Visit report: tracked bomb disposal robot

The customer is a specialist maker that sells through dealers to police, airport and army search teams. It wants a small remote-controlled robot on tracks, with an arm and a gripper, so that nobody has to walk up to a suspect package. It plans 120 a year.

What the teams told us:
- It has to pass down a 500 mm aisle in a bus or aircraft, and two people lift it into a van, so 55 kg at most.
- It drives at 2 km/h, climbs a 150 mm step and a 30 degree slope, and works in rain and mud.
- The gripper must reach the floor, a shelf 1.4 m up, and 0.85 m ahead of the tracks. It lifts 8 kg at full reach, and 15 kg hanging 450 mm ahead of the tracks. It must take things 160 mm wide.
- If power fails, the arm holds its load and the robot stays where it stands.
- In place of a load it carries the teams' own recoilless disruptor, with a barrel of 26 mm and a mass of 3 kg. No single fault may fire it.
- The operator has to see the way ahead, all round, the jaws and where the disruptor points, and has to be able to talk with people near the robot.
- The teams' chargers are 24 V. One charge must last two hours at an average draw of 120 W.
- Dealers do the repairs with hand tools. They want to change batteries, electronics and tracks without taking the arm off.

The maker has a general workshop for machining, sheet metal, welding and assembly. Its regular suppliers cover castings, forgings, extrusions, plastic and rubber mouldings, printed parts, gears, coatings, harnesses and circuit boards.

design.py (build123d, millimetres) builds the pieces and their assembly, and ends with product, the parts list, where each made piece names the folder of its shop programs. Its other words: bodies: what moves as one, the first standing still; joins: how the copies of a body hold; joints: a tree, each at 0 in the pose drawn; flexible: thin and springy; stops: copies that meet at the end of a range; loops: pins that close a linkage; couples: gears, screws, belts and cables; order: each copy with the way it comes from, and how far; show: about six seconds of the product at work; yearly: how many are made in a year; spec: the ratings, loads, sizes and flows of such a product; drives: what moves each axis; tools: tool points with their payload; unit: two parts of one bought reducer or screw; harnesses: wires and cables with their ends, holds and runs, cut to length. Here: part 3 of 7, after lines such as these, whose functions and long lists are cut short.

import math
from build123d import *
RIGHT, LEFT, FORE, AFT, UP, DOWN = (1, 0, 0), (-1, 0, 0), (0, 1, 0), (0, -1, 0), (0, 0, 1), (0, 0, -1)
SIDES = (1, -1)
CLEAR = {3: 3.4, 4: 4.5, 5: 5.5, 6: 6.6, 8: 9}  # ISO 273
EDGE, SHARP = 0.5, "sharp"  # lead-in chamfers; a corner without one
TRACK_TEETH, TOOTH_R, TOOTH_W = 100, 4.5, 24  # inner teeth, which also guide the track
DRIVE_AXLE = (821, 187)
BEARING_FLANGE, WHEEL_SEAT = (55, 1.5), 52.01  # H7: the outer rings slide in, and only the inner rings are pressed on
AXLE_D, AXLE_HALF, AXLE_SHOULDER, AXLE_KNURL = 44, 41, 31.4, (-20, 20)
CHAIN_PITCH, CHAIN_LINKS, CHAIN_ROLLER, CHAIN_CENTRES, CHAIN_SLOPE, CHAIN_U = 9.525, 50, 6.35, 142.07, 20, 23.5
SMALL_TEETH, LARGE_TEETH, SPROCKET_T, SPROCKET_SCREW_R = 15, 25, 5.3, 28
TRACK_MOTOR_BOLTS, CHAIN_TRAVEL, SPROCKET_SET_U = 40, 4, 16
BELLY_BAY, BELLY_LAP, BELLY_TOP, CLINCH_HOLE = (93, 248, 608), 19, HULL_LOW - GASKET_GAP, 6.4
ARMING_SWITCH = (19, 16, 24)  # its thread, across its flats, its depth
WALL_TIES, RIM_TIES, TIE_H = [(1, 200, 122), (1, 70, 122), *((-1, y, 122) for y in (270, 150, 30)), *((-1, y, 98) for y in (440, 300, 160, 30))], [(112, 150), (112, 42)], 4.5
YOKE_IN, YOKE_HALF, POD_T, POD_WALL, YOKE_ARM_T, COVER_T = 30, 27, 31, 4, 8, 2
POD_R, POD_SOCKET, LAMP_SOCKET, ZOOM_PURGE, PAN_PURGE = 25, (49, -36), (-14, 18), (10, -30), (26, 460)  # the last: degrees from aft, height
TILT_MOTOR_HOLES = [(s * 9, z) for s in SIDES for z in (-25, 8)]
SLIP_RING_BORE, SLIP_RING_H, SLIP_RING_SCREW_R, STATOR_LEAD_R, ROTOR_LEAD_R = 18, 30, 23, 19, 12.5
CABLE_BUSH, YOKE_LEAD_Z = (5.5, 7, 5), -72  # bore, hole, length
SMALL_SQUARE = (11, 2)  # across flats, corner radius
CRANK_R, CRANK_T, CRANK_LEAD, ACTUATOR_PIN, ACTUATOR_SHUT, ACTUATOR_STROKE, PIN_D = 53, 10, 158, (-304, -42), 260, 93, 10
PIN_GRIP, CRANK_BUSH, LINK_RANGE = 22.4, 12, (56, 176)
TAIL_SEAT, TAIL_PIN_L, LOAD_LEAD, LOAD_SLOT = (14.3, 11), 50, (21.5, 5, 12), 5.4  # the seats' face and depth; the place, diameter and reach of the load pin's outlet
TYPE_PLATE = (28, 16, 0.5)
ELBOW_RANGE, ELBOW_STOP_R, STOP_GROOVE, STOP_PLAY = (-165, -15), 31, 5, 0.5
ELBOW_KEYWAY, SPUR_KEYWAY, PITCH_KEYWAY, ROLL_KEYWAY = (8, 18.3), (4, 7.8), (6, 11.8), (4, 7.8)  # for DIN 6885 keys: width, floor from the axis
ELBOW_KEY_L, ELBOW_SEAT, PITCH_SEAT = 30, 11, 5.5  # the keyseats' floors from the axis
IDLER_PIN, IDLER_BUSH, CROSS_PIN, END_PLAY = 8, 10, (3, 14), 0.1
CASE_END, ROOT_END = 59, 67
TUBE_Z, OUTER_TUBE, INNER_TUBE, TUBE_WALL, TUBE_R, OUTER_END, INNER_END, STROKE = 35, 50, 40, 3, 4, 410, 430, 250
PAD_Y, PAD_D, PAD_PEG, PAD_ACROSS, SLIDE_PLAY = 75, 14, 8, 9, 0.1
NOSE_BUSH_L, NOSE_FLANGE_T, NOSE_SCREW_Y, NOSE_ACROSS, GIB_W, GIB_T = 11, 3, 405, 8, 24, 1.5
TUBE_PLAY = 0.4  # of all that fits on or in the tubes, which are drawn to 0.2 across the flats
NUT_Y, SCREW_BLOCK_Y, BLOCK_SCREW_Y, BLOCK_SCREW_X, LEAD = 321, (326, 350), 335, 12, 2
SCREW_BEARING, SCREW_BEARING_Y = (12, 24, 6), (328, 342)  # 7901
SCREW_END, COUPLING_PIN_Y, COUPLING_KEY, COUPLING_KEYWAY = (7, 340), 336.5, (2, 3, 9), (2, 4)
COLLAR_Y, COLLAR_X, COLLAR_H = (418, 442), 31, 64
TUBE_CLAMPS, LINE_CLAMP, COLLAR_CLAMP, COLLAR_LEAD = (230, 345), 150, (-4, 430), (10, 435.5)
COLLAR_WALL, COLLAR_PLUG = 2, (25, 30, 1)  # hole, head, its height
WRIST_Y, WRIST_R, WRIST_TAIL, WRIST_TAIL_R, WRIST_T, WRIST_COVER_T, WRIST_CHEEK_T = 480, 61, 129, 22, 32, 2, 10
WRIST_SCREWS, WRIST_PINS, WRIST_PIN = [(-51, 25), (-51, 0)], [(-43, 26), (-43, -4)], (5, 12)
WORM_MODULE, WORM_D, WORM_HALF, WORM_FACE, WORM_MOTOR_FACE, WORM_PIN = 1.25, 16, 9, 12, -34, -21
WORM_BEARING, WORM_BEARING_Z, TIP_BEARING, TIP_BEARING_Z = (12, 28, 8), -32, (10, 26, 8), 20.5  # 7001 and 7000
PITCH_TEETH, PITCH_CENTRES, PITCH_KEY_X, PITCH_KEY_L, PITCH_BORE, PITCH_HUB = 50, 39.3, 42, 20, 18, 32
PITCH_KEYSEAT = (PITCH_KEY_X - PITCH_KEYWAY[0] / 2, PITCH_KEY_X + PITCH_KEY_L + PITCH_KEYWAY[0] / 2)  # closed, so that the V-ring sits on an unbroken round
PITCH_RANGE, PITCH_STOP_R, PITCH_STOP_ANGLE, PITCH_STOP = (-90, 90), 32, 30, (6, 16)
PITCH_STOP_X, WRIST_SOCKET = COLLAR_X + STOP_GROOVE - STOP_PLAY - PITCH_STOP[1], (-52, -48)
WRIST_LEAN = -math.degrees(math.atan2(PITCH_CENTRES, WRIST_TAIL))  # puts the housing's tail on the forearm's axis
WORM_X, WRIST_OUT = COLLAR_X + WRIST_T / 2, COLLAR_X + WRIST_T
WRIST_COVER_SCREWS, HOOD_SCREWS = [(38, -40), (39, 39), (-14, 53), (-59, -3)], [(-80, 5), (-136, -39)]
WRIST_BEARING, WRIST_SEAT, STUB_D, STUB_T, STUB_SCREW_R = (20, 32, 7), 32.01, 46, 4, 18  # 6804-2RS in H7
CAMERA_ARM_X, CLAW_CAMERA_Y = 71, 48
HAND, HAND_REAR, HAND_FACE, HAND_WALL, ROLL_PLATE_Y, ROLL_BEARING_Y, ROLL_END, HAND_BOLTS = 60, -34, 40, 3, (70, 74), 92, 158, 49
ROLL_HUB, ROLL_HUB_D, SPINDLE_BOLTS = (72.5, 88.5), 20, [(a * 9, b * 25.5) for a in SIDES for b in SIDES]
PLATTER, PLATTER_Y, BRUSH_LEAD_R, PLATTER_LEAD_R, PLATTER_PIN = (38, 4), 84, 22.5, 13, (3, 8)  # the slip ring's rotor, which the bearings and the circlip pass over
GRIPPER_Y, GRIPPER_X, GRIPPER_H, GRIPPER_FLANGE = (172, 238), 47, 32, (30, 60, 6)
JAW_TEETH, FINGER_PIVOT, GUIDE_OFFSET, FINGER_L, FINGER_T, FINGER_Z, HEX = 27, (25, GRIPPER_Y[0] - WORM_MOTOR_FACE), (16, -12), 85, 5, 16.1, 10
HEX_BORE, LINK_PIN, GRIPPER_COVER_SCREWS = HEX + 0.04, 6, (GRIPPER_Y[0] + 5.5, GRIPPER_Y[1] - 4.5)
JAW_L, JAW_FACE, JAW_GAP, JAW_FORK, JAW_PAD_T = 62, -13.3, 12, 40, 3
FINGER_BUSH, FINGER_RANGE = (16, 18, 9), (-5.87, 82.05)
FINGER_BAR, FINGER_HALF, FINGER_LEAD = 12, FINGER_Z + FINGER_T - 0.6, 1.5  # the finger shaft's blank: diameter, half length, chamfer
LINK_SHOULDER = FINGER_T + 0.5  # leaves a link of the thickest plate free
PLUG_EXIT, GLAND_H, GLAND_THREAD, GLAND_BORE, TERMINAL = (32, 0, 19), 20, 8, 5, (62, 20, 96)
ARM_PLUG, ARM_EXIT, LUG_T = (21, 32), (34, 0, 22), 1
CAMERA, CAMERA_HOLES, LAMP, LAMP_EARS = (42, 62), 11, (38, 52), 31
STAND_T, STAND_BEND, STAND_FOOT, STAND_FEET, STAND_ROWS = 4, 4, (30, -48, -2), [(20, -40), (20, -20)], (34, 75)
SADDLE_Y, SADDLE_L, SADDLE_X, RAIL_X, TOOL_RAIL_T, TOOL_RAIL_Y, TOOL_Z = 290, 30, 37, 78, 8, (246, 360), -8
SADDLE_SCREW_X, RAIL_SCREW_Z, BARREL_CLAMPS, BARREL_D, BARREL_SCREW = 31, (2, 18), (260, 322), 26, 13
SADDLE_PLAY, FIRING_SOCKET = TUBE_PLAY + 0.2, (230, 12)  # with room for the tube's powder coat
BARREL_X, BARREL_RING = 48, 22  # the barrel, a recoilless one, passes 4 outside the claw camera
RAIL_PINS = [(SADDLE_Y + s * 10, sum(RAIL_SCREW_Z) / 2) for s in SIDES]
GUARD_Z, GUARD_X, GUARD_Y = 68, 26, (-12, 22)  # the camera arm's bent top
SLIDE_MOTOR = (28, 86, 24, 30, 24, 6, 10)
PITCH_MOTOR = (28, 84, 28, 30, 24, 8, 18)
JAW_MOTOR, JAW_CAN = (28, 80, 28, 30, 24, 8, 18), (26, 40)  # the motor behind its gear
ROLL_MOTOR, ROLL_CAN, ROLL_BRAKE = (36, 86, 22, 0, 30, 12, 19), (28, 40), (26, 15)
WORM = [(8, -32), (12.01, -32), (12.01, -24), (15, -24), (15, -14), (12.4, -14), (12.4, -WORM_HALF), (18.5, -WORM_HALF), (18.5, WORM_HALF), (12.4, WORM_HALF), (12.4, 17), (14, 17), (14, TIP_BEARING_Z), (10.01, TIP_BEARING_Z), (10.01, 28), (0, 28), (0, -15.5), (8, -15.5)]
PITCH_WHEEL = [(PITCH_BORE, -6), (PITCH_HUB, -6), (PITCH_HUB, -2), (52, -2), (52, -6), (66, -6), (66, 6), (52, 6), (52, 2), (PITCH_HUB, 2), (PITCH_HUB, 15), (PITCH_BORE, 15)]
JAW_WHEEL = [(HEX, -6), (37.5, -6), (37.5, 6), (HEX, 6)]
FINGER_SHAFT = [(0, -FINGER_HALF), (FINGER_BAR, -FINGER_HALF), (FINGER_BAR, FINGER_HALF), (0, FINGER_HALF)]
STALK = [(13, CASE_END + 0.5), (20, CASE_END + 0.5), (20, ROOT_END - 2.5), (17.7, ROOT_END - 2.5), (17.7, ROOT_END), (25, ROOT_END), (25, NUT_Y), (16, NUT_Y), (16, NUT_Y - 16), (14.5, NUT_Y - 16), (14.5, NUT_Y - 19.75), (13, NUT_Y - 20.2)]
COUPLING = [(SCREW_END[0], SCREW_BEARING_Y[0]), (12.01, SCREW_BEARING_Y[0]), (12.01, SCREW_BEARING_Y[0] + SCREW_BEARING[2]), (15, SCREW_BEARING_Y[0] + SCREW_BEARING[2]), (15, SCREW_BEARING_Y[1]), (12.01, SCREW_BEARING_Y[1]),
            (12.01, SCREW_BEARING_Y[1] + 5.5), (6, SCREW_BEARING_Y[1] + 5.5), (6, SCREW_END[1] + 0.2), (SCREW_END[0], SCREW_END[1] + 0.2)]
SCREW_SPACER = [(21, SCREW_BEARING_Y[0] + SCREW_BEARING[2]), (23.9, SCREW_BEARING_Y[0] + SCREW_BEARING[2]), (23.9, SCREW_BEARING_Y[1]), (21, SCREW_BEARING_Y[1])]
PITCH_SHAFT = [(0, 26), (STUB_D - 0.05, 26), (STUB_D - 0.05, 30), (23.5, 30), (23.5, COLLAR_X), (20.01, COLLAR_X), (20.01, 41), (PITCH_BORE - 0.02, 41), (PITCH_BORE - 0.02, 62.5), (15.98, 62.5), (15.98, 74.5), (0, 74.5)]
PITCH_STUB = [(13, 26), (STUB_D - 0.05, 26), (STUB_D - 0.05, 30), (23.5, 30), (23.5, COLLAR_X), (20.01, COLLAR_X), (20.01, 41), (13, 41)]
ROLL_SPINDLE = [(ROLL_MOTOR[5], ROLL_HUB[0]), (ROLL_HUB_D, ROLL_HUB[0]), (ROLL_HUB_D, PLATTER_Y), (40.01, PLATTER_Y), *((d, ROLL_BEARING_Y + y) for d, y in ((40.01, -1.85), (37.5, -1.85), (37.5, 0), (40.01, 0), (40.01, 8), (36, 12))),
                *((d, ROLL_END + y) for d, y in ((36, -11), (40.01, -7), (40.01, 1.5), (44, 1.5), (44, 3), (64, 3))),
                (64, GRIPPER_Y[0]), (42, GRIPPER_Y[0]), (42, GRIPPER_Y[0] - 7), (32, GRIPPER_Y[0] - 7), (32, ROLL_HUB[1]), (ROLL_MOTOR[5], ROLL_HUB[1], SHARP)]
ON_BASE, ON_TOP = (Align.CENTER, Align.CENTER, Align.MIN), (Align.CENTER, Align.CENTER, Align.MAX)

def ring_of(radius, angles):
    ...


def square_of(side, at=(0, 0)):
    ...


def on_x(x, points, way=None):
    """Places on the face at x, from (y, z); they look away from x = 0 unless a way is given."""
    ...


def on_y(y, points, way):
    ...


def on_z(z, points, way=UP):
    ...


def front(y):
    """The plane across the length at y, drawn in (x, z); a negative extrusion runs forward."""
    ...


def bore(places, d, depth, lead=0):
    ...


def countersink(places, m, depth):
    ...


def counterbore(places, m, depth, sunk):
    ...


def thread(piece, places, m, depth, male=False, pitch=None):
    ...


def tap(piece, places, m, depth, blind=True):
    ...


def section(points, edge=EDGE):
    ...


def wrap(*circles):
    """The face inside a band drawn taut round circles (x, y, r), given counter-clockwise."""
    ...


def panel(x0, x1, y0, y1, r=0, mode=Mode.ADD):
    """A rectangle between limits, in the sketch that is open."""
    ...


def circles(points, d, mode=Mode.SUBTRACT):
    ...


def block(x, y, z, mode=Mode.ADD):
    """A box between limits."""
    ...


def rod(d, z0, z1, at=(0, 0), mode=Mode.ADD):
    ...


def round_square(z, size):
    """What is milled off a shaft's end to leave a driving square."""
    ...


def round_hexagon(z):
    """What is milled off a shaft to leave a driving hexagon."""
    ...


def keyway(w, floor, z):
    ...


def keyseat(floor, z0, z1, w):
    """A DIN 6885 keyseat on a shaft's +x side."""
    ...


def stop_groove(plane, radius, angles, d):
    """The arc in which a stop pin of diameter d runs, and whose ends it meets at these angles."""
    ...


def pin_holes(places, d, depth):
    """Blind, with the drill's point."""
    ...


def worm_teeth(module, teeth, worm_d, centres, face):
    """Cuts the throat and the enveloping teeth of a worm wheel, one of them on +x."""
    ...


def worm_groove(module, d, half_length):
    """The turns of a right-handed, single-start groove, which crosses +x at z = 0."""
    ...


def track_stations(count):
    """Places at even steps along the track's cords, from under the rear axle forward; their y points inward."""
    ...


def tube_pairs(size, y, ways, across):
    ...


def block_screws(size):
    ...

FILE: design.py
def make_nose_bush():
    """Guides and wipes the inner tube. It fills the gap below, where the weight bears, and on the right, where the gib sets the tube."""
    outside, inside = OUTER_TUBE / 2 - TUBE_WALL, (INNER_TUBE + SLIDE_PLAY) / 2
    with BuildPart() as bush:
        with BuildSketch(front(OUTER_END)), Locations((0, TUBE_Z)):
            RectangleRounded(OUTER_TUBE, OUTER_TUBE, TUBE_R)
        extrude(amount=-NOSE_FLANGE_T)
        with BuildSketch(front(OUTER_END)), Locations((0, TUBE_Z)):
            panel(TUBE_PLAY - outside, outside, -outside, outside - TUBE_PLAY, 2)
        extrude(amount=NOSE_BUSH_L)
        with BuildSketch(front(OUTER_END)), Locations((0, TUBE_Z)):
            panel(inside - INNER_TUBE - TUBE_PLAY, inside, -inside, INNER_TUBE + TUBE_PLAY - inside, TUBE_R + 0.1)
        extrude(amount=NOSE_BUSH_L, both=True, mode=Mode.SUBTRACT)
        block((-outside, 0), (OUTER_END - NOSE_BUSH_L, OUTER_END), (TUBE_Z - GIB_W / 2 - 0.2, TUBE_Z + GIB_W / 2 + 0.2), Mode.SUBTRACT)
        bore(tube_pairs(2 * outside, NOSE_SCREW_Y, [RIGHT], NOSE_ACROSS), 3.2, TUBE_WALL)
    return bush.part


def make_gib():
    """Two set screws bring it up to the greased inner tube, and take out side play and wear."""
    with BuildPart() as gib:
        with BuildSketch(Plane.YZ.offset(-(INNER_TUBE + SLIDE_PLAY) / 2)):
            panel(OUTER_END - NOSE_BUSH_L, OUTER_END - 0.2, TUBE_Z - GIB_W / 2, TUBE_Z + GIB_W / 2, 1)
            circles([(NOSE_SCREW_Y, TUBE_Z)], 3.2)
        extrude(amount=-GIB_T)
    return gib.part


def make_stalk():
    """Stands on the root flange and holds the telescope's nut; the screw runs inside it."""
    with BuildPart() as stalk:
        revolve(section(STALK), Axis.Z)
        thread("Stalk", on_z(NUT_Y, [(0, 0)]), 16, 16)
        thread("Stalk", on_z(ROOT_END - 2.5, [(0, 0)]), 20, 5, male=True)
    return stalk.part


def make_screw_block():
    size, (y0, y1) = INNER_TUBE - 2 * TUBE_WALL - TUBE_PLAY, SCREW_BLOCK_Y
    mouth = on_y(y1, [(0, TUBE_Z)], FORE)
    with BuildPart() as body:
        with BuildSketch(front(y1)), Locations((0, TUBE_Z)):
            RectangleRounded(size, size, 2)
        extrude(amount=y1 - y0)
        bore(mouth, 21.5, y1 - y0)
        bore(mouth, SCREW_BEARING[1], y1 - SCREW_BEARING_Y[0] + END_PLAY, EDGE)  # the motor's pilot shuts the bearings in
        tap("Screw block", on_y(y1, square_of(SLIDE_MOTOR[4], (0, TUBE_Z)), FORE), 3, 7)
        tap("Screw block", block_screws(size), 3, 6)
    return body.part


def make_coupling():
    with BuildPart() as coupling:
        revolve(section(COUPLING), Axis.Z)
        bore(on_y(7.5, [(0, COUPLING_PIN_Y)], FORE), CROSS_PIN[0], 15)
        keyway(*COUPLING_KEYWAY, SCREW_BLOCK_Y)
    return coupling.part


def make_screw_spacer():
    with BuildPart() as spacer:
        revolve(section(SCREW_SPACER, 0.2), Axis.Z)
    return spacer.part


def make_wrist_collar():
    with BuildPart() as collar:
        with BuildSketch(front(COLLAR_Y[1])), Locations((0, TUBE_Z)):
            RectangleRounded(2 * COLLAR_X, COLLAR_H, 2)
        extrude(amount=COLLAR_Y[1] - COLLAR_Y[0])
        with BuildSketch(front(INNER_END)), Locations((0, TUBE_Z)):
            RectangleRounded(INNER_TUBE + TUBE_PLAY, INNER_TUBE + TUBE_PLAY, TUBE_R)
        extrude(amount=20, mode=Mode.SUBTRACT)
        with BuildSketch(front(COLLAR_Y[1] - COLLAR_WALL)), Locations((0, TUBE_Z)):
            RectangleRounded(34, 34, 6)
        extrude(amount=20, mode=Mode.SUBTRACT)
        bore(on_z(TUBE_Z - COLLAR_H / 2, [COLLAR_LEAD], DOWN), CABLE_BUSH[1], 18)  # way for the telescope motor's leads
        bore(on_y(COLLAR_Y[1], [(0, TUBE_Z)], FORE), COLLAR_PLUG[0], COLLAR_WALL)  # they are soldered on through here, with the motor in place
        pin_holes(on_x(COLLAR_X, [(WRIST_Y + y, TUBE_Z + z) for y, z in WRIST_PINS]), WRIST_PIN[0], WRIST_PIN[1] / 2 + 0.5)
        tap("Wrist collar", on_z(TUBE_Z - COLLAR_H / 2, [COLLAR_CLAMP], DOWN), 3, 8)
        for s in SIDES:
            tap("Wrist collar", on_x(s * COLLAR_X, [(WRIST_Y + y, TUBE_Z + z) for y, z in WRIST_SCREWS[:1]]), 6, 12)
            tap("Wrist collar", on_x(s * COLLAR_X, [(WRIST_Y + y, TUBE_Z + z) for y, z in WRIST_SCREWS[1:]]), 6, 14, blind=False)
    return collar.part


# ---------------------------------------------------------------- wrist

def teardrop(inset=0):
    return wrap((0, 0, WRIST_R - inset), (-WRIST_TAIL, -PITCH_CENTRES, WRIST_TAIL_R - inset))


def hood_zone(gap=0):
    """The part of the teardrop that the hood covers."""
    with BuildSketch() as zone:
        Polygon((WORM_MOTOR_FACE - gap, -80), (WORM_MOTOR_FACE - gap, -23 - gap), (-66 - gap, -23 - gap), (-66 - gap, 80), (-200, 80), (-200, -80), align=None)
    return zone.sketch


def worm_bore(mouth):
    """The seats of a small worm's two bearings, from its motor's face."""
    floor = TIP_BEARING_Z + TIP_BEARING[2] + END_PLAY - WORM_MOTOR_FACE
    bore(mouth, WORM_BEARING[1], 12, EDGE)
    bore(mouth, TIP_BEARING[1], floor)
    bore(mouth, 19, floor + 0.9)


def make_pitch_housing():
    on_collar = lambda points: [tuple(Vector(p).rotate(Axis.Z, -WRIST_LEAN))[:2] for p in points]
    worm_mouth = on_y(WORM_MOTOR_FACE, [(WORM_X, -PITCH_CENTRES)], AFT)
    with BuildPart() as housing:
        with BuildSketch(Plane.YZ.offset(COLLAR_X)):
            add(teardrop())
            add(hood_zone(), mode=Mode.SUBTRACT)
        extrude(amount=WRIST_T)
        with BuildSketch(Plane.YZ.offset(COLLAR_X + 9)):
            Circle(34)
            add(wrap((0, 0, 30), (42, -6, 9), (43, 16, 9), (14, 44, 9), (-32, 30, 9), (-36, 0, 7)))
            add(wrap((0, 0, 20), (46, -13, 8), (48.5, 4, 8), (43, 22, 8)))
            add(wrap((0, 0, 20), (22, 43, 8), (3, 48.5, 8)))
            panel(-24, 23, -37, 0, 7.5)  # opens into the worm's bore
        extrude(amount=WRIST_T, mode=Mode.SUBTRACT)
        bore(on_x(COLLAR_X, [(0, 0)], LEFT), WRIST_SEAT, WRIST_BEARING[2], EDGE)
        bore(on_x(COLLAR_X, [(0, 0)], LEFT), 28, 10)
        bore(on_x(COLLAR_X, on_collar(WRIST_PINS), LEFT), WRIST_PIN[0], WRIST_PIN[1] / 2 + 0.5)  # the pins take the wrist's torque
        extrude(stop_groove(Plane.YZ.offset(COLLAR_X), PITCH_STOP_R, [PITCH_STOP_ANGLE - WRIST_LEAN + at for at in PITCH_RANGE], PITCH_STOP[0]), STOP_GROOVE, dir=RIGHT, mode=Mode.SUBTRACT)
        worm_bore(worm_mouth)
        counterbore(on_x(WRIST_OUT, on_collar(WRIST_SCREWS)), 6, WRIST_T, WRIST_T - WRIST_CHEEK_T)
        tap("Pitch housing", on_y(WORM_MOTOR_FACE, square_of(PITCH_MOTOR[4], (WORM_X, -PITCH_CENTRES)), AFT), 3, 7)
        tap("Pitch housing", on_x(WRIST_OUT, WRIST_COVER_SCREWS), 3, 8)
    return housing.part


def make_pitch_hood():
    with BuildPart() as hood:
        with BuildSketch(Plane.YZ.offset(COLLAR_X)) as outline:
            add(teardrop())
            add(hood_zone(0.4), mode=Mode.INTERSECT)
            fillet(outline.vertices().sort_by(Axis.Y)[-1], 0.8)
        extrude(amount=WRIST_T)
        with BuildSketch(Plane.YZ.offset(COLLAR_X + 1.6)):
            add(teardrop(2.5))
            circles(HOOD_SCREWS, 9)
        extrude(amount=WRIST_T, mode=Mode.SUBTRACT)
        block((COLLAR_X + 0.8, WRIST_OUT), (WORM_MOTOR_FACE - 7, WORM_MOTOR_FACE), (-15.5 - PITCH_CENTRES, 0), Mode.SUBTRACT)  # clears the motor's flange
        bore(on_x(WRIST_OUT, HOOD_SCREWS), 2.3, 10)
        block((WORM_X - 3, WRIST_OUT), (-127, -121), (-65, -55), Mode.SUBTRACT)  # notch for the motor's leads
    return hood.part


def make_pitch_cover():
    with BuildPart() as cover:
        with BuildSketch(Plane.YZ):
            add(teardrop())
            circles(WRIST_COVER_SCREWS + HOOD_SCREWS, CLEAR[3])
            circles([(0, 0)], 17)
        extrude(amount=WRIST_COVER_T)
    return cover.part


def make_wrist_cheek():
    rear = COLLAR_Y[0] - WRIST_Y
    with BuildPart() as cheek:
        with BuildSketch(Plane.YZ.offset(-COLLAR_X)):
            add(wrap((0, 0, 42), (rear + 4, COLLAR_H / 2 - 4, 4), (*WRIST_SOCKET, 13)))
            circles(WRIST_SCREWS, CLEAR[6])
            circles([(0, 0)], 28)
        extrude(amount=-WRIST_CHEEK_T)
        with BuildSketch(Plane.YZ.offset(-COLLAR_X)):  # lightening pocket
            Circle(38)
            Circle(21, mode=Mode.SUBTRACT)
        extrude(amount=3 - WRIST_CHEEK_T, mode=Mode.SUBTRACT)
        tap("Wrist cheek", on_x(-COLLAR_X - WRIST_CHEEK_T, [WRIST_SOCKET]), 16, WRIST_CHEEK_T, blind=False)
        bore(on_x(-COLLAR_X, [(0, 0)], RIGHT), WRIST_SEAT, WRIST_BEARING[2], EDGE)
    return cheek.part


def stub_screws():
    return ring_of(STUB_SCREW_R, range(45, 360, 90))


def make_pitch_shaft():
    with BuildPart() as shaft:
        revolve(section(PITCH_SHAFT), Axis.Z)
        countersink(on_z(HAND / 2, stub_screws()), 4, STUB_T)
        extrude(keyseat(PITCH_SEAT, *PITCH_KEYSEAT, PITCH_KEYWAY[0]), 5, mode=Mode.SUBTRACT)
        extrude(round_square(CAMERA_ARM_X, SMALL_SQUARE), 5, mode=Mode.SUBTRACT)
        tap("Pitch shaft", on_z(PITCH_SHAFT[-1][1], [(0, 0)]), 5, 12)
    return shaft.part


def make_pitch_stub():
    with BuildPart() as stub:
        revolve(section(PITCH_STUB), Axis.Z)
        countersink(on_z(HAND / 2, stub_screws()), 4, STUB_T)
    return stub.part


def make_pitch_wheel():
    with BuildPart() as wheel:
        revolve(section(PITCH_WHEEL, 0), Axis.Z)
        worm_teeth(WORM_MODULE, PITCH_TEETH, WORM_D, PITCH_CENTRES, WORM_FACE)
        keyway(*PITCH_KEYWAY, (-20, 20))
        tap("Pitch wheel", on_y(PITCH_HUB / 2, [(0, 10.5)], FORE), 4, 7.5, blind=False)
    return wheel.part


def make_worm():
    """Drives the wrist, and also the jaws."""
    with BuildPart() as worm:
        revolve(section(WORM), Axis.Z)
        for turn in worm_groove(WORM_MODULE, WORM_D, WORM_HALF):
            add(turn, mode=Mode.SUBTRACT)
        bore(on_x(7.5, [(0, WORM_PIN)]), CROSS_PIN[0], 15)
    return worm.part

def make_camera_arm():
    """Its top is bent out over the camera's plug as a guard."""
    corner = STAND_T + STAND_BEND
    with BuildPart() as arm:
        with BuildSketch(front(GUARD_Y[1])) as top:
            panel(0, GUARD_X, 0, GUARD_Z)
            fillet(top.vertices().sort_by_distance((0, GUARD_Z))[0], corner)
            panel(STAND_T, 50, -10, GUARD_Z - STAND_T, STAND_BEND, Mode.SUBTRACT)
            panel(-10, 50, -10, GUARD_Z - corner, mode=Mode.SUBTRACT)
        extrude(amount=GUARD_Y[1] - GUARD_Y[0])
        with BuildSketch(Plane.YZ):
            add(wrap((0, 0, 16), (CLAW_CAMERA_Y + CAMERA_HOLES, 0, 12)))
            panel(*GUARD_Y, 0, GUARD_Z - corner)
            panel(GUARD_Y[0] + 7, GUARD_Y[1] - 7, 18, GUARD_Z - 20, 4, Mode.SUBTRACT)
            RectangleRounded(SMALL_SQUARE[0] + 0.2, SMALL_SQUARE[0] + 0.2, SMALL_SQUARE[1], mode=Mode.SUBTRACT)
            circles([(CLAW_CAMERA_Y + s * CAMERA_HOLES, 0) for s in SIDES], CLEAR[4])
        extrude(amount=STAND_T)
    return arm.part


def make_wrist_body():
    face, gear_end = HAND_FACE, ROLL_PLATE_Y[0] - ROLL_MOTOR[1] + ROLL_CAN[1]
    with BuildPart() as body:
        with BuildSketch(Plane.YZ) as outline:
            panel(HAND_REAR, face, -HAND / 2, HAND / 2)
            fillet(outline.vertices().group_by(Axis.X)[0], 22)
        extrude(amount=HAND / 2, both=True)
        with BuildSketch(front(face)):
            Circle(ROLL_CAN[0] / 2 + 1)
            SlotCenterPoint((-8, 0), (0, 0), 17)  # way for the leads beside the motor
        extrude(amount=face - HAND_REAR - 2.5, mode=Mode.SUBTRACT)
        with BuildSketch(front(face)):  # lightening pocket
            RectangleRounded(ROLL_CAN[0] + 3, HAND - 2 * HAND_WALL, 7.5)
        extrude(amount=face + 10, mode=Mode.SUBTRACT)
        bore(on_y(face, [(0, 0)], FORE), ROLL_MOTOR[0] + 1, face - gear_end + 1)
        for s in SIDES:
            bore(on_x(s * HAND / 2, [(0, 0)]), STUB_D, STUB_T, EDGE)
            tap("Wrist body", on_x(s * (HAND / 2 - STUB_T), stub_screws()), 4, 7.5)
        bore(on_x(STUB_T - HAND / 2, [(0, 0)]), 13, 8)
        pin_holes(on_x(HAND / 2, ring_of(PITCH_STOP_R, [PITCH_STOP_ANGLE])), PITCH_STOP[0], HAND / 2 - PITCH_STOP_X)
        tap("Wrist body", on_y(face, square_of(HAND_BOLTS), FORE), 4, 13)
    return body.part


def make_roll_plate():
    """A cup round the roll motor's gear, which is screwed to its floor."""
    y0, y1 = ROLL_PLATE_Y
    with BuildPart() as plate:
        with BuildSketch(front(y1)):
            RectangleRounded(HAND, HAND, 2)
            circles(square_of(HAND_BOLTS), CLEAR[4])
            circles([(0, 0)], ROLL_MOTOR[2] + 0.1)
            circles([(-BRUSH_LEAD_R, 0)], CABLE_BUSH[1])
        extrude(amount=y1 - HAND_FACE)
        with BuildSketch(front(y0)):
            for turn in (0, 90):
                RectangleRounded(HAND - 2 * HAND_WALL, ROLL_MOTOR[0] + 4, 5.5, rotation=turn)
        extrude(amount=y0 - HAND_FACE, mode=Mode.SUBTRACT)
        countersink(on_y(y1, ring_of(ROLL_MOTOR[4] / 2, range(45, 360, 90)), FORE), 3, y1 - y0)
        tap("Roll plate", on_y(y1, ring_of(SLIP_RING_SCREW_R, (90, 270)), FORE), 3, y1 - y0, blind=False)
    return plate.part


def make_roll_housing():
    y0 = ROLL_PLATE_Y[1]
    with BuildPart() as housing:
        with BuildSketch(front(y0 + 8)):
            RectangleRounded(HAND, HAND, 2)
            circles(square_of(HAND_BOLTS), CLEAR[4])
        extrude(amount=8)
        with BuildSketch(front(ROLL_END)):
            Circle(HAND / 2 - 0.25)
        extrude(amount=ROLL_END - y0 - 8)
        bore(on_y(ROLL_END, [(0, 0)], FORE), WHEEL_SEAT, ROLL_END - y0)
        bore(on_y(y0, [(0, 0)], AFT), BEARING_FLANGE[0] + 0.5, ROLL_BEARING_Y + BEARING_FLANGE[1] - y0)
    return housing.part


def make_roll_spindle():
    with BuildPart() as spindle:
        revolve(section(ROLL_SPINDLE, 0.3), Axis.Z)
        keyway(*ROLL_KEYWAY, ROLL_HUB)
        bore(on_z(ROLL_HUB[1], [(-PLATTER_LEAD_R, 0)]), 5, ROLL_HUB[1] - PLATTER_Y)  # way for the jaw motor's leads
        bore(on_z(ROLL_HUB[1], [(0, PLATTER_LEAD_R)]), PLATTER_PIN[0], ROLL_HUB[1] - PLATTER_Y)
        tap("Roll spindle", on_z(GRIPPER_Y[0], SPINDLE_BOLTS), 4, GRIPPER_Y[0] - ROLL_END - 3, blind=False)
    return spindle.part


# ---------------------------------------------------------------- gripper

def make_gripper_body():
    (x, y), half = FINGER_PIVOT, GRIPPER_H / 2
    mouth = on_y(GRIPPER_Y[0], [(0, 0)], AFT)
    with BuildPart() as body:
        block((-GRIPPER_X, GRIPPER_X), GRIPPER_Y, (-half, half))
        with BuildSketch(front(GRIPPER_Y[0])):  # shuts the spindle's mouth, and is screwed on from the front
            Rectangle(*GRIPPER_FLANGE[:2])
        extrude(amount=-GRIPPER_FLANGE[2])
        with BuildSketch(Plane.YZ), Locations((y, 0)):
            RectangleRounded(46, WORM_FACE + 0.4, 5.2)
        extrude(amount=GRIPPER_X, both=True, mode=Mode.SUBTRACT)
        worm_bore(mouth)
        bore(on_z(half, [(-x, y), (x, y)]), FINGER_BUSH[1], GRIPPER_H)
        tap("Gripper body", on_y(GRIPPER_Y[0], square_of(JAW_MOTOR[4]), AFT), 3, 7)
        bore(on_y(GRIPPER_Y[0], SPINDLE_BOLTS, AFT), CLEAR[4], GRIPPER_FLANGE[2])
        for s in SIDES:
            tap("Gripper body", on_z(s * half, [(k * (x + GUIDE_OFFSET[0]), y + GUIDE_OFFSET[1]) for k in SIDES], (0, 0, s)), 5, half - 6.2, blind=False)
            tap("Gripper body", on_x(s * GRIPPER_X, [(at, 0) for at in GRIPPER_COVER_SCREWS]), 3, 7)
    return body.part


def make_gripper_cover():
    with BuildPart() as cover:
        with BuildSketch(Plane.YZ):
            panel(*GRIPPER_Y, 1 - GRIPPER_H / 2, GRIPPER_H / 2 - 1, 2)
            circles([(at, 0) for at in GRIPPER_COVER_SCREWS], CLEAR[3])
        extrude(amount=COVER_T)
    return cover.part


def make_jaw_wheel():
    with BuildPart() as wheel:
        revolve(section(JAW_WHEEL, 0), Axis.Z)
        worm_teeth(WORM_MODULE, JAW_TEETH, WORM_D, FINGER_PIVOT[0], WORM_FACE)
        with BuildSketch():
            RegularPolygon(HEX_BORE / 2, 6, major_radius=False)
        extrude(amount=WORM_FACE, both=True, mode=Mode.SUBTRACT)
    return wheel.part


def make_finger_shaft():
    with BuildPart() as shaft:
        revolve(section(FINGER_SHAFT, FINGER_LEAD), Axis.Z)
        extrude(round_hexagon(0), FINGER_HALF, both=True, mode=Mode.SUBTRACT)
        tap("Finger shaft", on_z(FINGER_HALF, [(0, 0)]) + on_z(-FINGER_HALF, [(0, 0)], DOWN), 5, 12)
    return shaft.part


def make_finger_link():
    with BuildPart() as link:
        with BuildSketch(Plane.XY.offset(FINGER_Z)):
            add(wrap((0, 0, 9.5), (0, FINGER_L, 7)))
            circles([(0, FINGER_L)], LINK_PIN)
        extrude(amount=FINGER_T)
        rod(FINGER_BUSH[0] - 0.05, WORM_FACE / 2, FINGER_Z)
        with BuildSketch():
            RegularPolygon(HEX_BORE / 2, 6, major_radius=False)
        extrude(amount=30, mode=Mode.SUBTRACT)
    return link.part


def make_guide_link():
    with BuildPart() as link:
        with BuildSketch():
            add(wrap((0, 0, 5), (0, FINGER_L, 5)))
            circles([(0, 0), (0, FINGER_L)], LINK_PIN)
        extrude(amount=FINGER_T / 2, both=True)
    return link.part


def make_jaw():
    """On its back is a hook, open toward the wrist, for the handle of a hanging load."""
    with BuildPart() as jaw:
        with BuildSketch() as outline:
            add(wrap((JAW_FACE + 4, -6, 4), (*GUIDE_OFFSET, 7), (3, 6, 7)))
            add(wrap((JAW_FACE + 4, -6, 4), (0, 0, 7), (JAW_FACE + 3, JAW_L - 3, 3)))
            add(wrap((-8, 50, 4), (23, 50, 4)))  # the hook's ledge
            add(wrap((23, 50, 4), (23, 38, 4)))  # and its lip
            fillet([outline.vertices().sort_by_distance(corner)[0] for corner in ((4, 13), (-4, 46), (19, 46), (-6, 54))], 6)
        extrude(amount=GRIPPER_H / 2, both=True)
        with BuildSketch(Plane.YZ), Locations((JAW_L, 0)):
            SlotOverall(2 * JAW_FORK, JAW_GAP)
        extrude(amount=30, both=True, mode=Mode.SUBTRACT)
        for s in SIDES:
            tap("Jaw", on_z(s * GRIPPER_H / 2, [(0, 0), GUIDE_OFFSET], (0, 0, s)), 5, 10)
    return jaw.part


def make_jaw_pad():
    with BuildPart() as pad:
        with BuildSketch(Plane.YZ):
            panel(8, JAW_L - 3, -GRIPPER_H / 2, GRIPPER_H / 2, 2)
            with Locations((JAW_L, 0)):
                SlotOverall(2 * JAW_FORK, JAW_GAP, mode=Mode.SUBTRACT)
        extrude(amount=-JAW_PAD_T)
    return pad.part


# ---------------------------------------------------------------- tool mount

def make_tool_saddle():
    top, low = TUBE_Z + OUTER_TUBE / 2, TUBE_Z - OUTER_TUBE / 2
    with BuildPart() as saddle:
        with BuildSketch(Plane.XZ) as outline:
            panel(-SADDLE_X, SADDLE_X, low - 15, top + 10, 4)
            panel(0, RAIL_X, low - 15, low + 15, 1)
            fillet(outline.vertices().sort_by_distance((SADDLE_X, low + 15))[0], 8)
            panel(-OUTER_TUBE / 2 - SADDLE_PLAY, OUTER_TUBE / 2, low, top + 20, TUBE_R - 0.5, Mode.SUBTRACT)
            panel(-50, 50, top - 0.3, top + 20, mode=Mode.SUBTRACT)
        extrude(amount=SADDLE_L / 2, both=True)
        tap("Tool saddle", on_z(top - 0.3, [(s * SADDLE_SCREW_X, 0) for s in SIDES]), 5, 12)
        tap("Tool saddle", on_x(RAIL_X, [(0, z) for z in RAIL_SCREW_Z]), 5, 14)
        pin_holes(on_x(RAIL_X, [(y - SADDLE_Y, z) for y, z in RAIL_PINS]), WRIST_PIN[0], WRIST_PIN[1] / 2 + 0.5)
        tap("Tool saddle", on_x(-SADDLE_X, [(0, TUBE_Z + 3)]), 8, SADDLE_X - OUTER_TUBE / 2 - SADDLE_PLAY, blind=False)
    return saddle.part


def make_saddle_cap():
    with BuildPart() as cap:
        with BuildSketch():
            RectangleRounded(2 * SADDLE_X + 4, SADDLE_L, 4)
            circles([(s * SADDLE_SCREW_X, 0) for s in SIDES], 6)
        extrude(amount=6)
    return cap.part


def make_tool_rail():
    with BuildPart() as rail:
        with BuildSketch(Plane.YZ):
            add(wrap((TOOL_RAIL_Y[0] + 6, TOOL_Z - 16, 6), (BARREL_CLAMPS[1] + 8, TOOL_Z - 16, 6), (TOOL_RAIL_Y[1] - 10, 22, 14), (*FIRING_SOCKET, 15)))
            circles([(SADDLE_Y, z) for z in RAIL_SCREW_Z] + [(y, TOOL_Z + s * BARREL_SCREW) for y in BARREL_CLAMPS for s in SIDES], 6)
            circles([(TOOL_RAIL_Y[1] - 12, 20)], 12)
            circles(RAIL_PINS, WRIST_PIN[0])
        extrude(amount=TOOL_RAIL_T)
        tap("Tool rail", on_x(TOOL_RAIL_T, [FIRING_SOCKET]), 20, TOOL_RAIL_T, blind=False)
    return rail.part


def make_barrel_clamp():
    with BuildPart() as clamp:
        with BuildSketch(Plane.XZ):
            add(wrap((0, -19, 0), (BARREL_X, 0, BARREL_RING), (0, 19, 0)))
            circles([(BARREL_X, 0)], BARREL_D)
            panel(7, BARREL_X - BARREL_RING + 3, -8, 8, 5.5, Mode.SUBTRACT)
        extrude(amount=10, both=True)
        tap("Barrel clamp", on_x(0, [(0, s * BARREL_SCREW) for s in SIDES], LEFT), 5, 9.5)
        tap("Barrel clamp", on_x(BARREL_X + BARREL_RING, [(0, 0)]), 8, 10, blind=False)
    return clamp.part


# ---------------------------------------------------------------- bought pieces

KEY_SIZE = {"ISO4762": {3: 2.5, 4: 3, 5: 4, 6: 5, 8: 6}, "ISO7380": {3: 2, 4: 2.5, 5: 3, 6: 4, 8: 5}, "ISO10642": {3: 2, 4: 2.5, 5: 3, 6: 4}, "ISO4026": {4: 2, 5: 2.5, 6: 3}}
HEAD_D = {"ISO4762": {3: 5.5, 4: 7, 5: 8.5, 6: 10, 8: 13}, "ISO7380": {3: 5.7, 4: 7.6, 5: 9.5, 6: 10.5, 8: 14}}


def hexagon(across, z0, z1):
    return Solid.extrude(Face(Wire.make_polygon([(*p, z0) for p in ring_of(across / math.sqrt(3), range(0, 360, 60))])), (0, 0, z1 - z0))


def make_screw(name):
    kind, size = name.split()
    m, length = (float(v) for v in size.lstrip("M").split("x"))
    top = {"ISO4762": m, "ISO7380": 0.55 * m}.get(kind, 0)
    with BuildPart() as screw:
        rod(m, -length, 0)
        chamfer(screw.edges().group_by(Axis.Z)[0], (0.25 if kind == "ISO4026" else 0.1) * m)
        if kind == "ISO4762":
            rod(HEAD_D[kind][m], 0, top)
        elif kind == "ISO7380":
            r = HEAD_D[kind][m] / 2
            with BuildSketch(Plane.XZ):
                with BuildLine():
                    Polyline((0.48 * r, top), (0, top), (0, 0), (r, 0), (r, 0.15 * top))
                    ThreePointArc((r, 0.15 * top), (0.78 * r, 0.65 * top), (0.48 * r, top))
                make_face()
            revolve(axis=Axis.Z)
        elif kind == "ISO10642":
            Cone(m / 2, 1.12 * m, 0.62 * m, align=ON_TOP)
        elif kind == "ISO4017":
            add(hexagon(13, 0, 5.3))
        elif kind == "TAPPING":
            rod(5.6, 0, 2.2)
            fillet(screw.edges().group_by(Axis.Z)[-1], 1.2)
        if kind in KEY_SIZE:
            add(hexagon(KEY_SIZE[kind][m], top - 0.4 * m, top), mode=Mode.SUBTRACT)
    return screw.part


def make_link_screw():
    with BuildPart() as screw:
        rod(5, -LINK_SHOULDER - 8, 0)
        rod(5.96, -LINK_SHOULDER, 0)
        rod(9.5, 0, 3)
        add(hexagon(3, 1, 3), mode=Mode.SUBTRACT)
    thread("Link screw", on_z(-LINK_SHOULDER, [(0, 0)]), 5, 8, male=True)
    return screw.part


def make_nut(m, across, h):
    with BuildPart() as nut:
        add(hexagon(across, 0, h))
        rod(m, 0, h, mode=Mode.SUBTRACT)
    return nut.part


def make_lock_nut():
    with BuildPart() as nut:
        add(make_nut(6, 10, 5.2))
        add(make_ring(6, 9.4, 7))
    return nut.part


def make_ring(inside, outside, h, flange=0, flange_t=0):
    """A washer, sleeve, pin or bush; a flange lies at z = 0."""
    with BuildPart() as ring:
        rod(outside, 0, h)
        if flange:
            rod(flange, 0, flange_t)
        if inside:
            rod(inside, 0, h, mode=Mode.SUBTRACT)
    return ring.part


def make_bearing(size, flange=()):
    """The inner ring, and the outer ring with balls and seals."""
    inside, outside, h = size
    race = inside + 0.32 * (outside - inside)
    return make_ring(inside, race, h), make_ring(race + 0.1, outside, h, *flange)


def make_circlip(groove, outside, t):
    with BuildPart() as clip:
        add(make_ring(groove, outside, t))
        block((0, outside), (-t, t), (0, t), Mode.SUBTRACT)
    return clip.part


def make_spring_pin(d, length):
    """As driven in; free, it is a tenth of its diameter larger."""
    return make_ring(0.6 * d, d + 0.04, length)


def make_crank_pin():
    with BuildPart() as pin:
        rod(14, -3, 0)
        rod(PIN_D - 0.02, 0, PIN_GRIP)
        rod(9.6, 0, PIN_GRIP + 1.1)
        rod(PIN_D - 0.02, PIN_GRIP + 1.1, 26)
    return pin.part


def make_load_pin():
    """Along x; the gauges lie in its bore, and their lead leaves downward."""
    x, d, reach = LOAD_LEAD
    with BuildPart() as pin:
        Cylinder(PIN_D / 2, TAIL_PIN_L, rotation=(0, 90, 0))
        chamfer(pin.edges().filter_by(GeomType.CIRCLE), EDGE)
        rod(d, -reach, 0, (x, 0))
    return pin.part


def make_blind_nut():
    with BuildPart() as nut:
        rod(CLINCH_HOLE + 0.04, -1.4, 0)
        rod(10.5, 0, 3.5)
        rod(8, 0, 11)
        tap("Blind nut", on_z(-1.4, [(0, 0)], DOWN), 5, 8.5)
    return nut.part


def make_vent():
    with BuildPart() as vent:
        rod(16, -GLAND_THREAD, 7)
        add(hexagon(19, 0, 4))
    thread("Vent", on_z(0, [(0, 0)]), 16, GLAND_THREAD, male=True)
    return vent.part


def make_key(w, h, length):
    with BuildPart() as key:
        extrude(keyseat(0, -length / 2, length / 2, w), h)
    return key.part


def make_pitch_key():
    with BuildPart() as key:
        Box(PITCH_KEYWAY[0], PITCH_KEYWAY[0], PITCH_KEY_L, align=(Align.MIN, Align.CENTER, Align.MIN))
    return key.part


def make_gearmotor(name, sizes, can=None):
    d, length, pilot, flange, spacing, shaft, _ = sizes
    can_d, can_l = can or (d - 1, 0.55 * length)
    with BuildPart() as case:
        rod(d, can_l - length, 0)
        rod(can_d, -length, 0)
        rod(pilot, 0, 2)
        if flange:
            with BuildSketch():
                RectangleRounded(flange, flange, 3)
                circles(square_of(spacing), CLEAR[3])
            extrude(amount=-3)
            rod(pilot - 5, 1, 2, mode=Mode.SUBTRACT)
        else:
            bore(on_z(0, ring_of(spacing / 2, range(45, 360, 90))), 3, 7)
            thread(name, on_z(0, ring_of(spacing / 2, range(45, 360, 90))), 3, 7)
        rod(shaft + 0.1, -10, 2, mode=Mode.SUBTRACT)
        rod(shaft + 3.1, -10, -7, mode=Mode.SUBTRACT)
    return case.part


def make_roll_motor():
    with BuildPart() as case:
        add(make_gearmotor("Roll motor", ROLL_MOTOR, ROLL_CAN))
        rod(ROLL_BRAKE[0], -ROLL_MOTOR[1] - ROLL_BRAKE[1], -ROLL_MOTOR[1])
    return case.part


def make_motor_shaft(sizes, key=None, pin_at=0):
    d, length = sizes[-2:]
    with BuildPart() as shaft:
        rod(d - 0.02, -10, length - 0.5)
        rod(d + 3, -10, -7)
        if key:
            extrude(keyseat(d / 2 - 5 / 8 * key[0], *key[1:], key[0]), key[0])
        elif pin_at:
            bore(on_x(d / 2, [(0, pin_at)]), CROSS_PIN[0], d)
        else:
            block((d / 2 - 0.5, d), (-d, d), (3, length), Mode.SUBTRACT)
    return shaft.part


def make_track_motor():
    """Bevel box on its mounting face, with planetary gear, motor and brake along -x."""
    with BuildPart() as motor:
        with BuildSketch():
            RectangleRounded(56, 56, 6)
        extrude(amount=43)
        for d, x0, x1 in ((20, 20, 32), (52, 30, 78), (58, 78, 186), (52, 186, 214)):
            with Locations(Location((-(x0 + x1) / 2, 0, 32), (0, 90, 0))):
                Cylinder(d / 2, x1 - x0)
        rod(15.1, 25, 43, mode=Mode.SUBTRACT)
        tap("Track motor", on_z(0, square_of(TRACK_MOTOR_BOLTS), DOWN), 6, 13)
    return motor.part


def make_track_motor_shaft():
    with BuildPart() as shaft:
        rod(14.98, 25, 61)
        extrude(keyseat(4.5, 44.5, 60, 5), 5)
    return shaft.part


def chain_radius(teeth):
    return CHAIN_PITCH / 2 / math.sin(math.pi / teeth)


def make_sprocket(teeth):
    with BuildPart() as sprocket:
        with BuildSketch():
            Circle(chain_radius(teeth) + 1.6)
            with PolarLocations(chain_radius(teeth), teeth):
                add(wrap((0, 0, CHAIN_ROLLER / 2 + 0.06), (4, 0, CHAIN_ROLLER / 2 + 1.4)), mode=Mode.SUBTRACT)
        extrude(amount=SPROCKET_T / 2, both=True)
        if teeth == SMALL_TEETH:
            rod(32, -12.5, 0)
            rod(15, -15, 5, mode=Mode.SUBTRACT)
            block((0, 9.8), (-2.5, 2.5), (-15, 5), Mode.SUBTRACT)
            tap("Motor sprocket", on_x(-16, [(0, SPROCKET_SET_U - CHAIN_U)]), 5, 9.5, blind=False)
        else:
            rod(AXLE_D + 0.2, -5, 5, mode=Mode.SUBTRACT)
            bore(on_z(5, ring_of(SPROCKET_SCREW_R, range(0, 360, 72))), CLEAR[5], 10)
    return sprocket.part


def drive_turns():
    """How the drive wheel stands in the track's teeth, how far the chain has run on, and how the motor's sprocket stands."""
    tooth = max((place.position for place in track_stations(TRACK_TEETH)), key=lambda p: p.X)
    wheel = math.degrees(math.atan2(tooth.Y - DRIVE_AXLE[1], tooth.X - DRIVE_AXLE[0]))
    lean = math.degrees(math.asin((chain_radius(LARGE_TEETH) - chain_radius(SMALL_TEETH)) / CHAIN_CENTRES))
    run = CHAIN_CENTRES * math.cos(math.radians(lean)) / CHAIN_PITCH
    shift = (run + (90 + lean + CHAIN_SLOPE - wheel) * LARGE_TEETH / 360) % 1
    return wheel, (lean, run, shift), CHAIN_SLOPE + 90 + lean - (shift + 7) * 360 / SMALL_TEETH


def make_chain():
    """Rollers between two bands of link plates."""
    (lean, run, shift), small, large = drive_turns()[1], chain_radius(SMALL_TEETH), chain_radius(LARGE_TEETH)
    lap, rollers = LARGE_TEETH * (0.5 + lean / 180), []
    polar = lambda r, a: Vector(r, 0).rotate(Axis.Z, a)
    for s in (k + shift for k in range(CHAIN_LINKS)):
        if s < run:
            rollers.append(polar(small, 90 + lean) + polar(s * CHAIN_PITCH, lean))
        elif s < run + lap:
            rollers.append(Vector(CHAIN_CENTRES, 0) + polar(large, 90 + lean - (s - run) * 360 / LARGE_TEETH))
        elif s < 2 * run + lap:
            rollers.append(Vector(CHAIN_CENTRES, 0) + polar(large, -90 - lean) - polar((s - run - lap) * CHAIN_PITCH, -lean))
        else:
            rollers.append(polar(small, -90 - lean - (s - 2 * run - lap) * 360 / SMALL_TEETH))
    with BuildPart() as chain:
        with BuildSketch(Plane.XY.offset(2.9), Plane.XY.offset(-5.9)):
            add(wrap((0, 0, small + 4.1), (CHAIN_CENTRES, 0, large + 4.1)))
            add(wrap((0, 0, small - 4.1), (CHAIN_CENTRES, 0, large - 4.1)), mode=Mode.SUBTRACT)
        extrude(amount=3)
        with Locations(rollers):
            Cylinder(CHAIN_ROLLER / 2, 13.5)
    return chain.part


def make_actuator():
    """Tail pin along x at the origin, rod along z, motor at +y."""
    with BuildPart() as case:
        with BuildSketch(Plane.XY.offset(18)):
            add(wrap((0, 0, 26), (0, 46, 26)))
        extrude(amount=45)
        fillet(case.edges().filter_by(Plane.XY), 2.5)
        with BuildSketch(Plane.YZ):
            add(wrap((0, 0, 13), (13, 19, 0), (-13, 19, 0)))
            Circle(PIN_D / 2 + 0.05, mode=Mode.SUBTRACT)
        extrude(amount=14, both=True)
        rod(38, 63, ACTUATOR_SHUT - 22)
        rod(41, ACTUATOR_SHUT - 36, ACTUATOR_SHUT - 22)
        rod(42, 63, 155, (0, 46))
        rod(10, 8, 18, (0, 52))
        rod(22.2, 61, ACTUATOR_SHUT, mode=Mode.SUBTRACT)
    return case.part


def make_actuator_rod():
    with BuildPart() as ram:
        rod(22, 61, ACTUATOR_SHUT + 10)
        chamfer(ram.edges().group_by(Axis.Z)[-1], 2)
        block((-CRANK_T / 2 - 0.3, CRANK_T / 2 + 0.3), (-20, 20), (ACTUATOR_SHUT - 68, ACTUATOR_SHUT + 20), Mode.SUBTRACT)
        bore(on_x(20, [(0, ACTUATOR_SHUT)]), PIN_D + 0.1, 40)
    return ram.part


def make_lead_screw():
    with BuildPart() as screw:
        rod(10, CASE_END + 1, SCREW_BEARING_Y[0])
        rod(SCREW_END[0], SCREW_BEARING_Y[0], SCREW_END[1])
        bore(on_y(4, [(0, COUPLING_PIN_Y)], FORE), CROSS_PIN[0], 8)
    return screw.part


def make_lead_nut():
    with BuildPart() as nut:
        rod(16, NUT_Y - 14, NUT_Y)
        add(hexagon(18, NUT_Y, NUT_Y + 4))
        rod(10.1, 0, 400, mode=Mode.SUBTRACT)
    thread("Lead nut", on_z(NUT_Y, [(0, 0)]), 16, 14, male=True)
    return nut.part


def make_slip_ring():
    with BuildPart() as stator:
        rod(40, 0, SLIP_RING_H)
        rod(53, 0, 2)
        rod(31.2, 0, SLIP_RING_H, mode=Mode.SUBTRACT)
        rod(32, 0, 1)
        rod(24, 0, 1, mode=Mode.SUBTRACT)
        bore(on_z(2, ring_of(SLIP_RING_SCREW_R, (90, 270))), CLEAR[3], 2)
    return stator.part


def make_slip_rotor():
    with BuildPart() as rotor:
        rod(31, 1.1, SLIP_RING_H)
        rod(SLIP_RING_BORE + 0.1, 0, SLIP_RING_H, mode=Mode.SUBTRACT)
        bore(on_z(SLIP_RING_H, [(0, ROTOR_LEAD_R)]), 3.1, 5)
    return rotor.part


def make_brush_plate():
    """The standing half of a pancake slip ring; its sprung brushes are drawn as two blocks"""
    with BuildPart() as stator:
        rod(53, 0, 2)
        block((-4, 4), (-18, 18), (0, PLATTER_Y - PLATTER[1] - ROLL_PLATE_Y[1] - 0.1))
        rod(ROLL_HUB_D + 3, 0, 10, mode=Mode.SUBTRACT)
        bore(on_z(2, ring_of(SLIP_RING_SCREW_R, (90, 270))), CLEAR[3], 2)
    return stator.part


def make_platter():
    """Its two tracks lie one round the other on its underside, and its back on z = 0."""
    with BuildPart() as rotor:
        rod(PLATTER[0], -PLATTER[1], 0)
        rod(ROLL_HUB_D + 0.1, -PLATTER[1], 0, mode=Mode.SUBTRACT)
        bore(on_z(0, [(0, PLATTER_LEAD_R)]), PLATTER_PIN[0] + 0.15, 3)
    return rotor.part


def make_tilt_motor():
    """Mounting face on x = 0, shaft toward -x, motor below."""
    with BuildPart() as motor:
        with BuildSketch(Plane.YZ):
            panel(-16, 16, -31.5, 14.5, 4)
        extrude(amount=25)
        rod(24.4, -62.5, -31, (12.5, 0))
        bore(on_x(0, [(0, 0)], LEFT), 6.1, 10)
        bore(on_x(7, [(0, 0)], LEFT), 9.1, 3)
        tap("Tilt motor", on_x(0, TILT_MOTOR_HOLES, LEFT), 3, 5)
    return motor.part


def make_camera():
    """Its mounting face is x = 0, and it looks along y; the M12 socket is at its back."""
    size, length = CAMERA
    with BuildPart() as camera:
        with BuildSketch(Plane.XZ):
            panel(0, size, -size / 2, size / 2, 6)
        extrude(amount=length / 2, both=True)
        with Locations(on_y(-length / 2, [(size / 2, 0)], AFT)):
            Cylinder(6, 8, align=ON_BASE)
        bore(on_y(length / 2, [(size / 2, 0)], FORE), 34, 3)
        bore(on_y(length / 2, [(size / 2, 0)], FORE), 14, 6)
        bore(on_y(length / 2, [(size / 2 + s * 12, 0) for s in SIDES], FORE), 5, 5)
        tap("Camera", on_x(0, [(s * CAMERA_HOLES, 0) for s in SIDES], LEFT), 4, 8)
    thread("Camera", on_y(-length / 2, [(size / 2, 0)], FORE), 12, 8, male=True, pitch=1)
    return camera.part


def make_angled_plug(name):
    """M12 to IEC 61076-2-101: it stands on its socket at z = 0, and the cable leaves along x."""
    with BuildPart() as plug:
        rod(16, 0, 28)
        fillet(plug.edges().group_by(Axis.Z)[-1], 3)
        with Locations(on_x(0, [(0, PLUG_EXIT[2])], RIGHT)):
            Cylinder(7, 22, align=ON_BASE)
            Cone(7, 4.5, PLUG_EXIT[0], align=ON_BASE)
        rod(12, 0, 9, mode=Mode.SUBTRACT)
    thread(name, on_z(9, [(0, 0)]), 12, 9, pitch=1)
    return plug.part


def make_small_socket(name):
    with BuildPart() as socket:
        rod(12, -7, 12)
        add(hexagon(15, 0, 4))
    thread(name, on_z(0, [(0, 0)]), 12, 7, male=True)
    thread(name, on_z(12, [(0, 0)]), 12, 8, male=True, pitch=1)
    return socket.part


def make_arm_socket(name):
    """M17 x 1 coupling; its leads are potted in."""
    with BuildPart() as socket:
        rod(16, -GLAND_THREAD, 0)
        add(hexagon(20, 0, 4))
        rod(17, 4, 12)
    thread(name, on_z(0, [(0, 0)]), 16, GLAND_THREAD, male=True)
    thread(name, on_z(12, [(0, 0)]), 17, 8, male=True, pitch=1)
    return socket.part


def make_arm_plug(name):
    """It stands on its socket at z = 0, and the harness, which is potted into it, leaves along x."""
    with BuildPart() as plug:
        rod(ARM_PLUG[0], 0, ARM_PLUG[1])
        fillet(plug.edges().group_by(Axis.Z)[-1], 3)
        with Locations(on_x(0, [(0, ARM_EXIT[2])], RIGHT)):
            Cylinder(7, 24, align=ON_BASE)
            Cone(7, 5, ARM_EXIT[0], align=ON_BASE)
        rod(17, 0, 9, mode=Mode.SUBTRACT)
    thread(name, on_z(9, [(0, 0)]), 17, 9, pitch=1)
    return plug.part


def make_rear_socket(name, m):
    """Drawn with its cap on."""
    with BuildPart() as socket:
        rod(m, -12, 5)
        add(hexagon(m + 4, 0, 3))
        rod(m + 5, 5, 20)
        fillet(socket.edges().group_by(Axis.Z)[-1], 3)
    thread(name, on_z(0, [(0, 0)]), m, 12, male=True)
    return socket.part


def make_arming_switch():
    m, flats, depth = ARMING_SWITCH
    with BuildPart() as switch:
        with BuildSketch():
            Circle(m / 2)
            Rectangle(m, flats, mode=Mode.INTERSECT)
        extrude(amount=-depth)
        rod(m + 5, 0, 3)
        rod(m, 3, 5)
        rod(m + 6, 5, 20)
        fillet(switch.edges().group_by(Axis.Z)[-1], 3)
    thread("Arming switch", on_z(0, [(0, 0)]), m, 12, male=True, pitch=1)
    return switch.part


def make_blanking_plug(hole, head, height):
    """Its head lies on z = 0."""
    with BuildPart() as plug:
        rod(head, 0, height)
        fillet(plug.edges().group_by(Axis.Z)[-1], height / 2)
        rod(hole + 0.3, -3, 0)
        rod(hole - 4, -3, height - 1, mode=Mode.SUBTRACT)
    return plug.part


def make_type_plate(radius):
    """Stuck round a barrel whose axis is x, on its +z side."""
    with BuildPart() as plate:
        with BuildSketch():
            RectangleRounded(*TYPE_PLATE[:2], 2)
        extrude(amount=2 * radius)
        Cylinder(radius + TYPE_PLATE[2], 2 * TYPE_PLATE[0], rotation=(0, 90, 0), mode=Mode.INTERSECT)
        Cylinder(radius, 2 * TYPE_PLATE[0], rotation=(0, 90, 0), mode=Mode.SUBTRACT)
    return plate.part


def make_gland(name, m, cable):
    """To EN 62444, drawn up on its cable."""
    with BuildPart() as gland:
        rod(m + 2, 0, GLAND_H)
        fillet(gland.edges().group_by(Axis.Z)[-1], 3)
        rod(m, -GLAND_THREAD, 0)
        add(hexagon(m + 3, 0, 4))
        add(hexagon(m + 3, 8, 15))
        rod(cable, -GLAND_THREAD, GLAND_H, mode=Mode.SUBTRACT)
    thread(name, on_z(0, [(0, 0)]), m, GLAND_THREAD, male=True)
    return gland.part


def make_panel_nut(name, pitch, m=16):
    thread(name, on_z(4, [(0, 0)]), m, 4, pitch=pitch)
    return make_nut(m, m + 3, 4)


def make_tie_mount():
    with BuildPart() as mount:
        block((-7, 7), (-7, 7), (0, 1.2))
        block((-3, 3), (-5, 5), (0, TIE_H))
        block((-3, 3), (-3, 3), (1.2, TIE_H - 1.2), Mode.SUBTRACT)
    return mount.part


def make_lamp():
    """Stands on z = 0 and shines along y."""
    size, length = LAMP
    with BuildPart() as lamp:
        with BuildSketch(Plane.XZ):
            panel(-size / 2, size / 2, 0, size + 2, 9)
        extrude(amount=length / 2, both=True)
        with BuildSketch():
            RectangleRounded(14, 2 * LAMP_EARS + 9, 4)
            circles([(0, s * LAMP_EARS) for s in SIDES], CLEAR[4])
        extrude(amount=3)
        bore(on_y(length / 2, [(0, size / 2 + 1)], FORE), 31, 4)
        for x in (-9, -3, 3, 9):
            block((x - 1, x + 1), (-length / 2, 4 - length / 2), (16, size + 2), Mode.SUBTRACT)
    return lamp.part


def make_mast_lamp():
    side = on_x(-LAMP[0] / 2, [LAMP_SOCKET], RIGHT)
    with BuildPart() as lamp:
        add(make_lamp())
        with Locations(side):
            Cylinder(6, 8, align=ON_TOP)
    thread("Mast lamp", side, 12, 8, male=True, pitch=1)
    return lamp.part
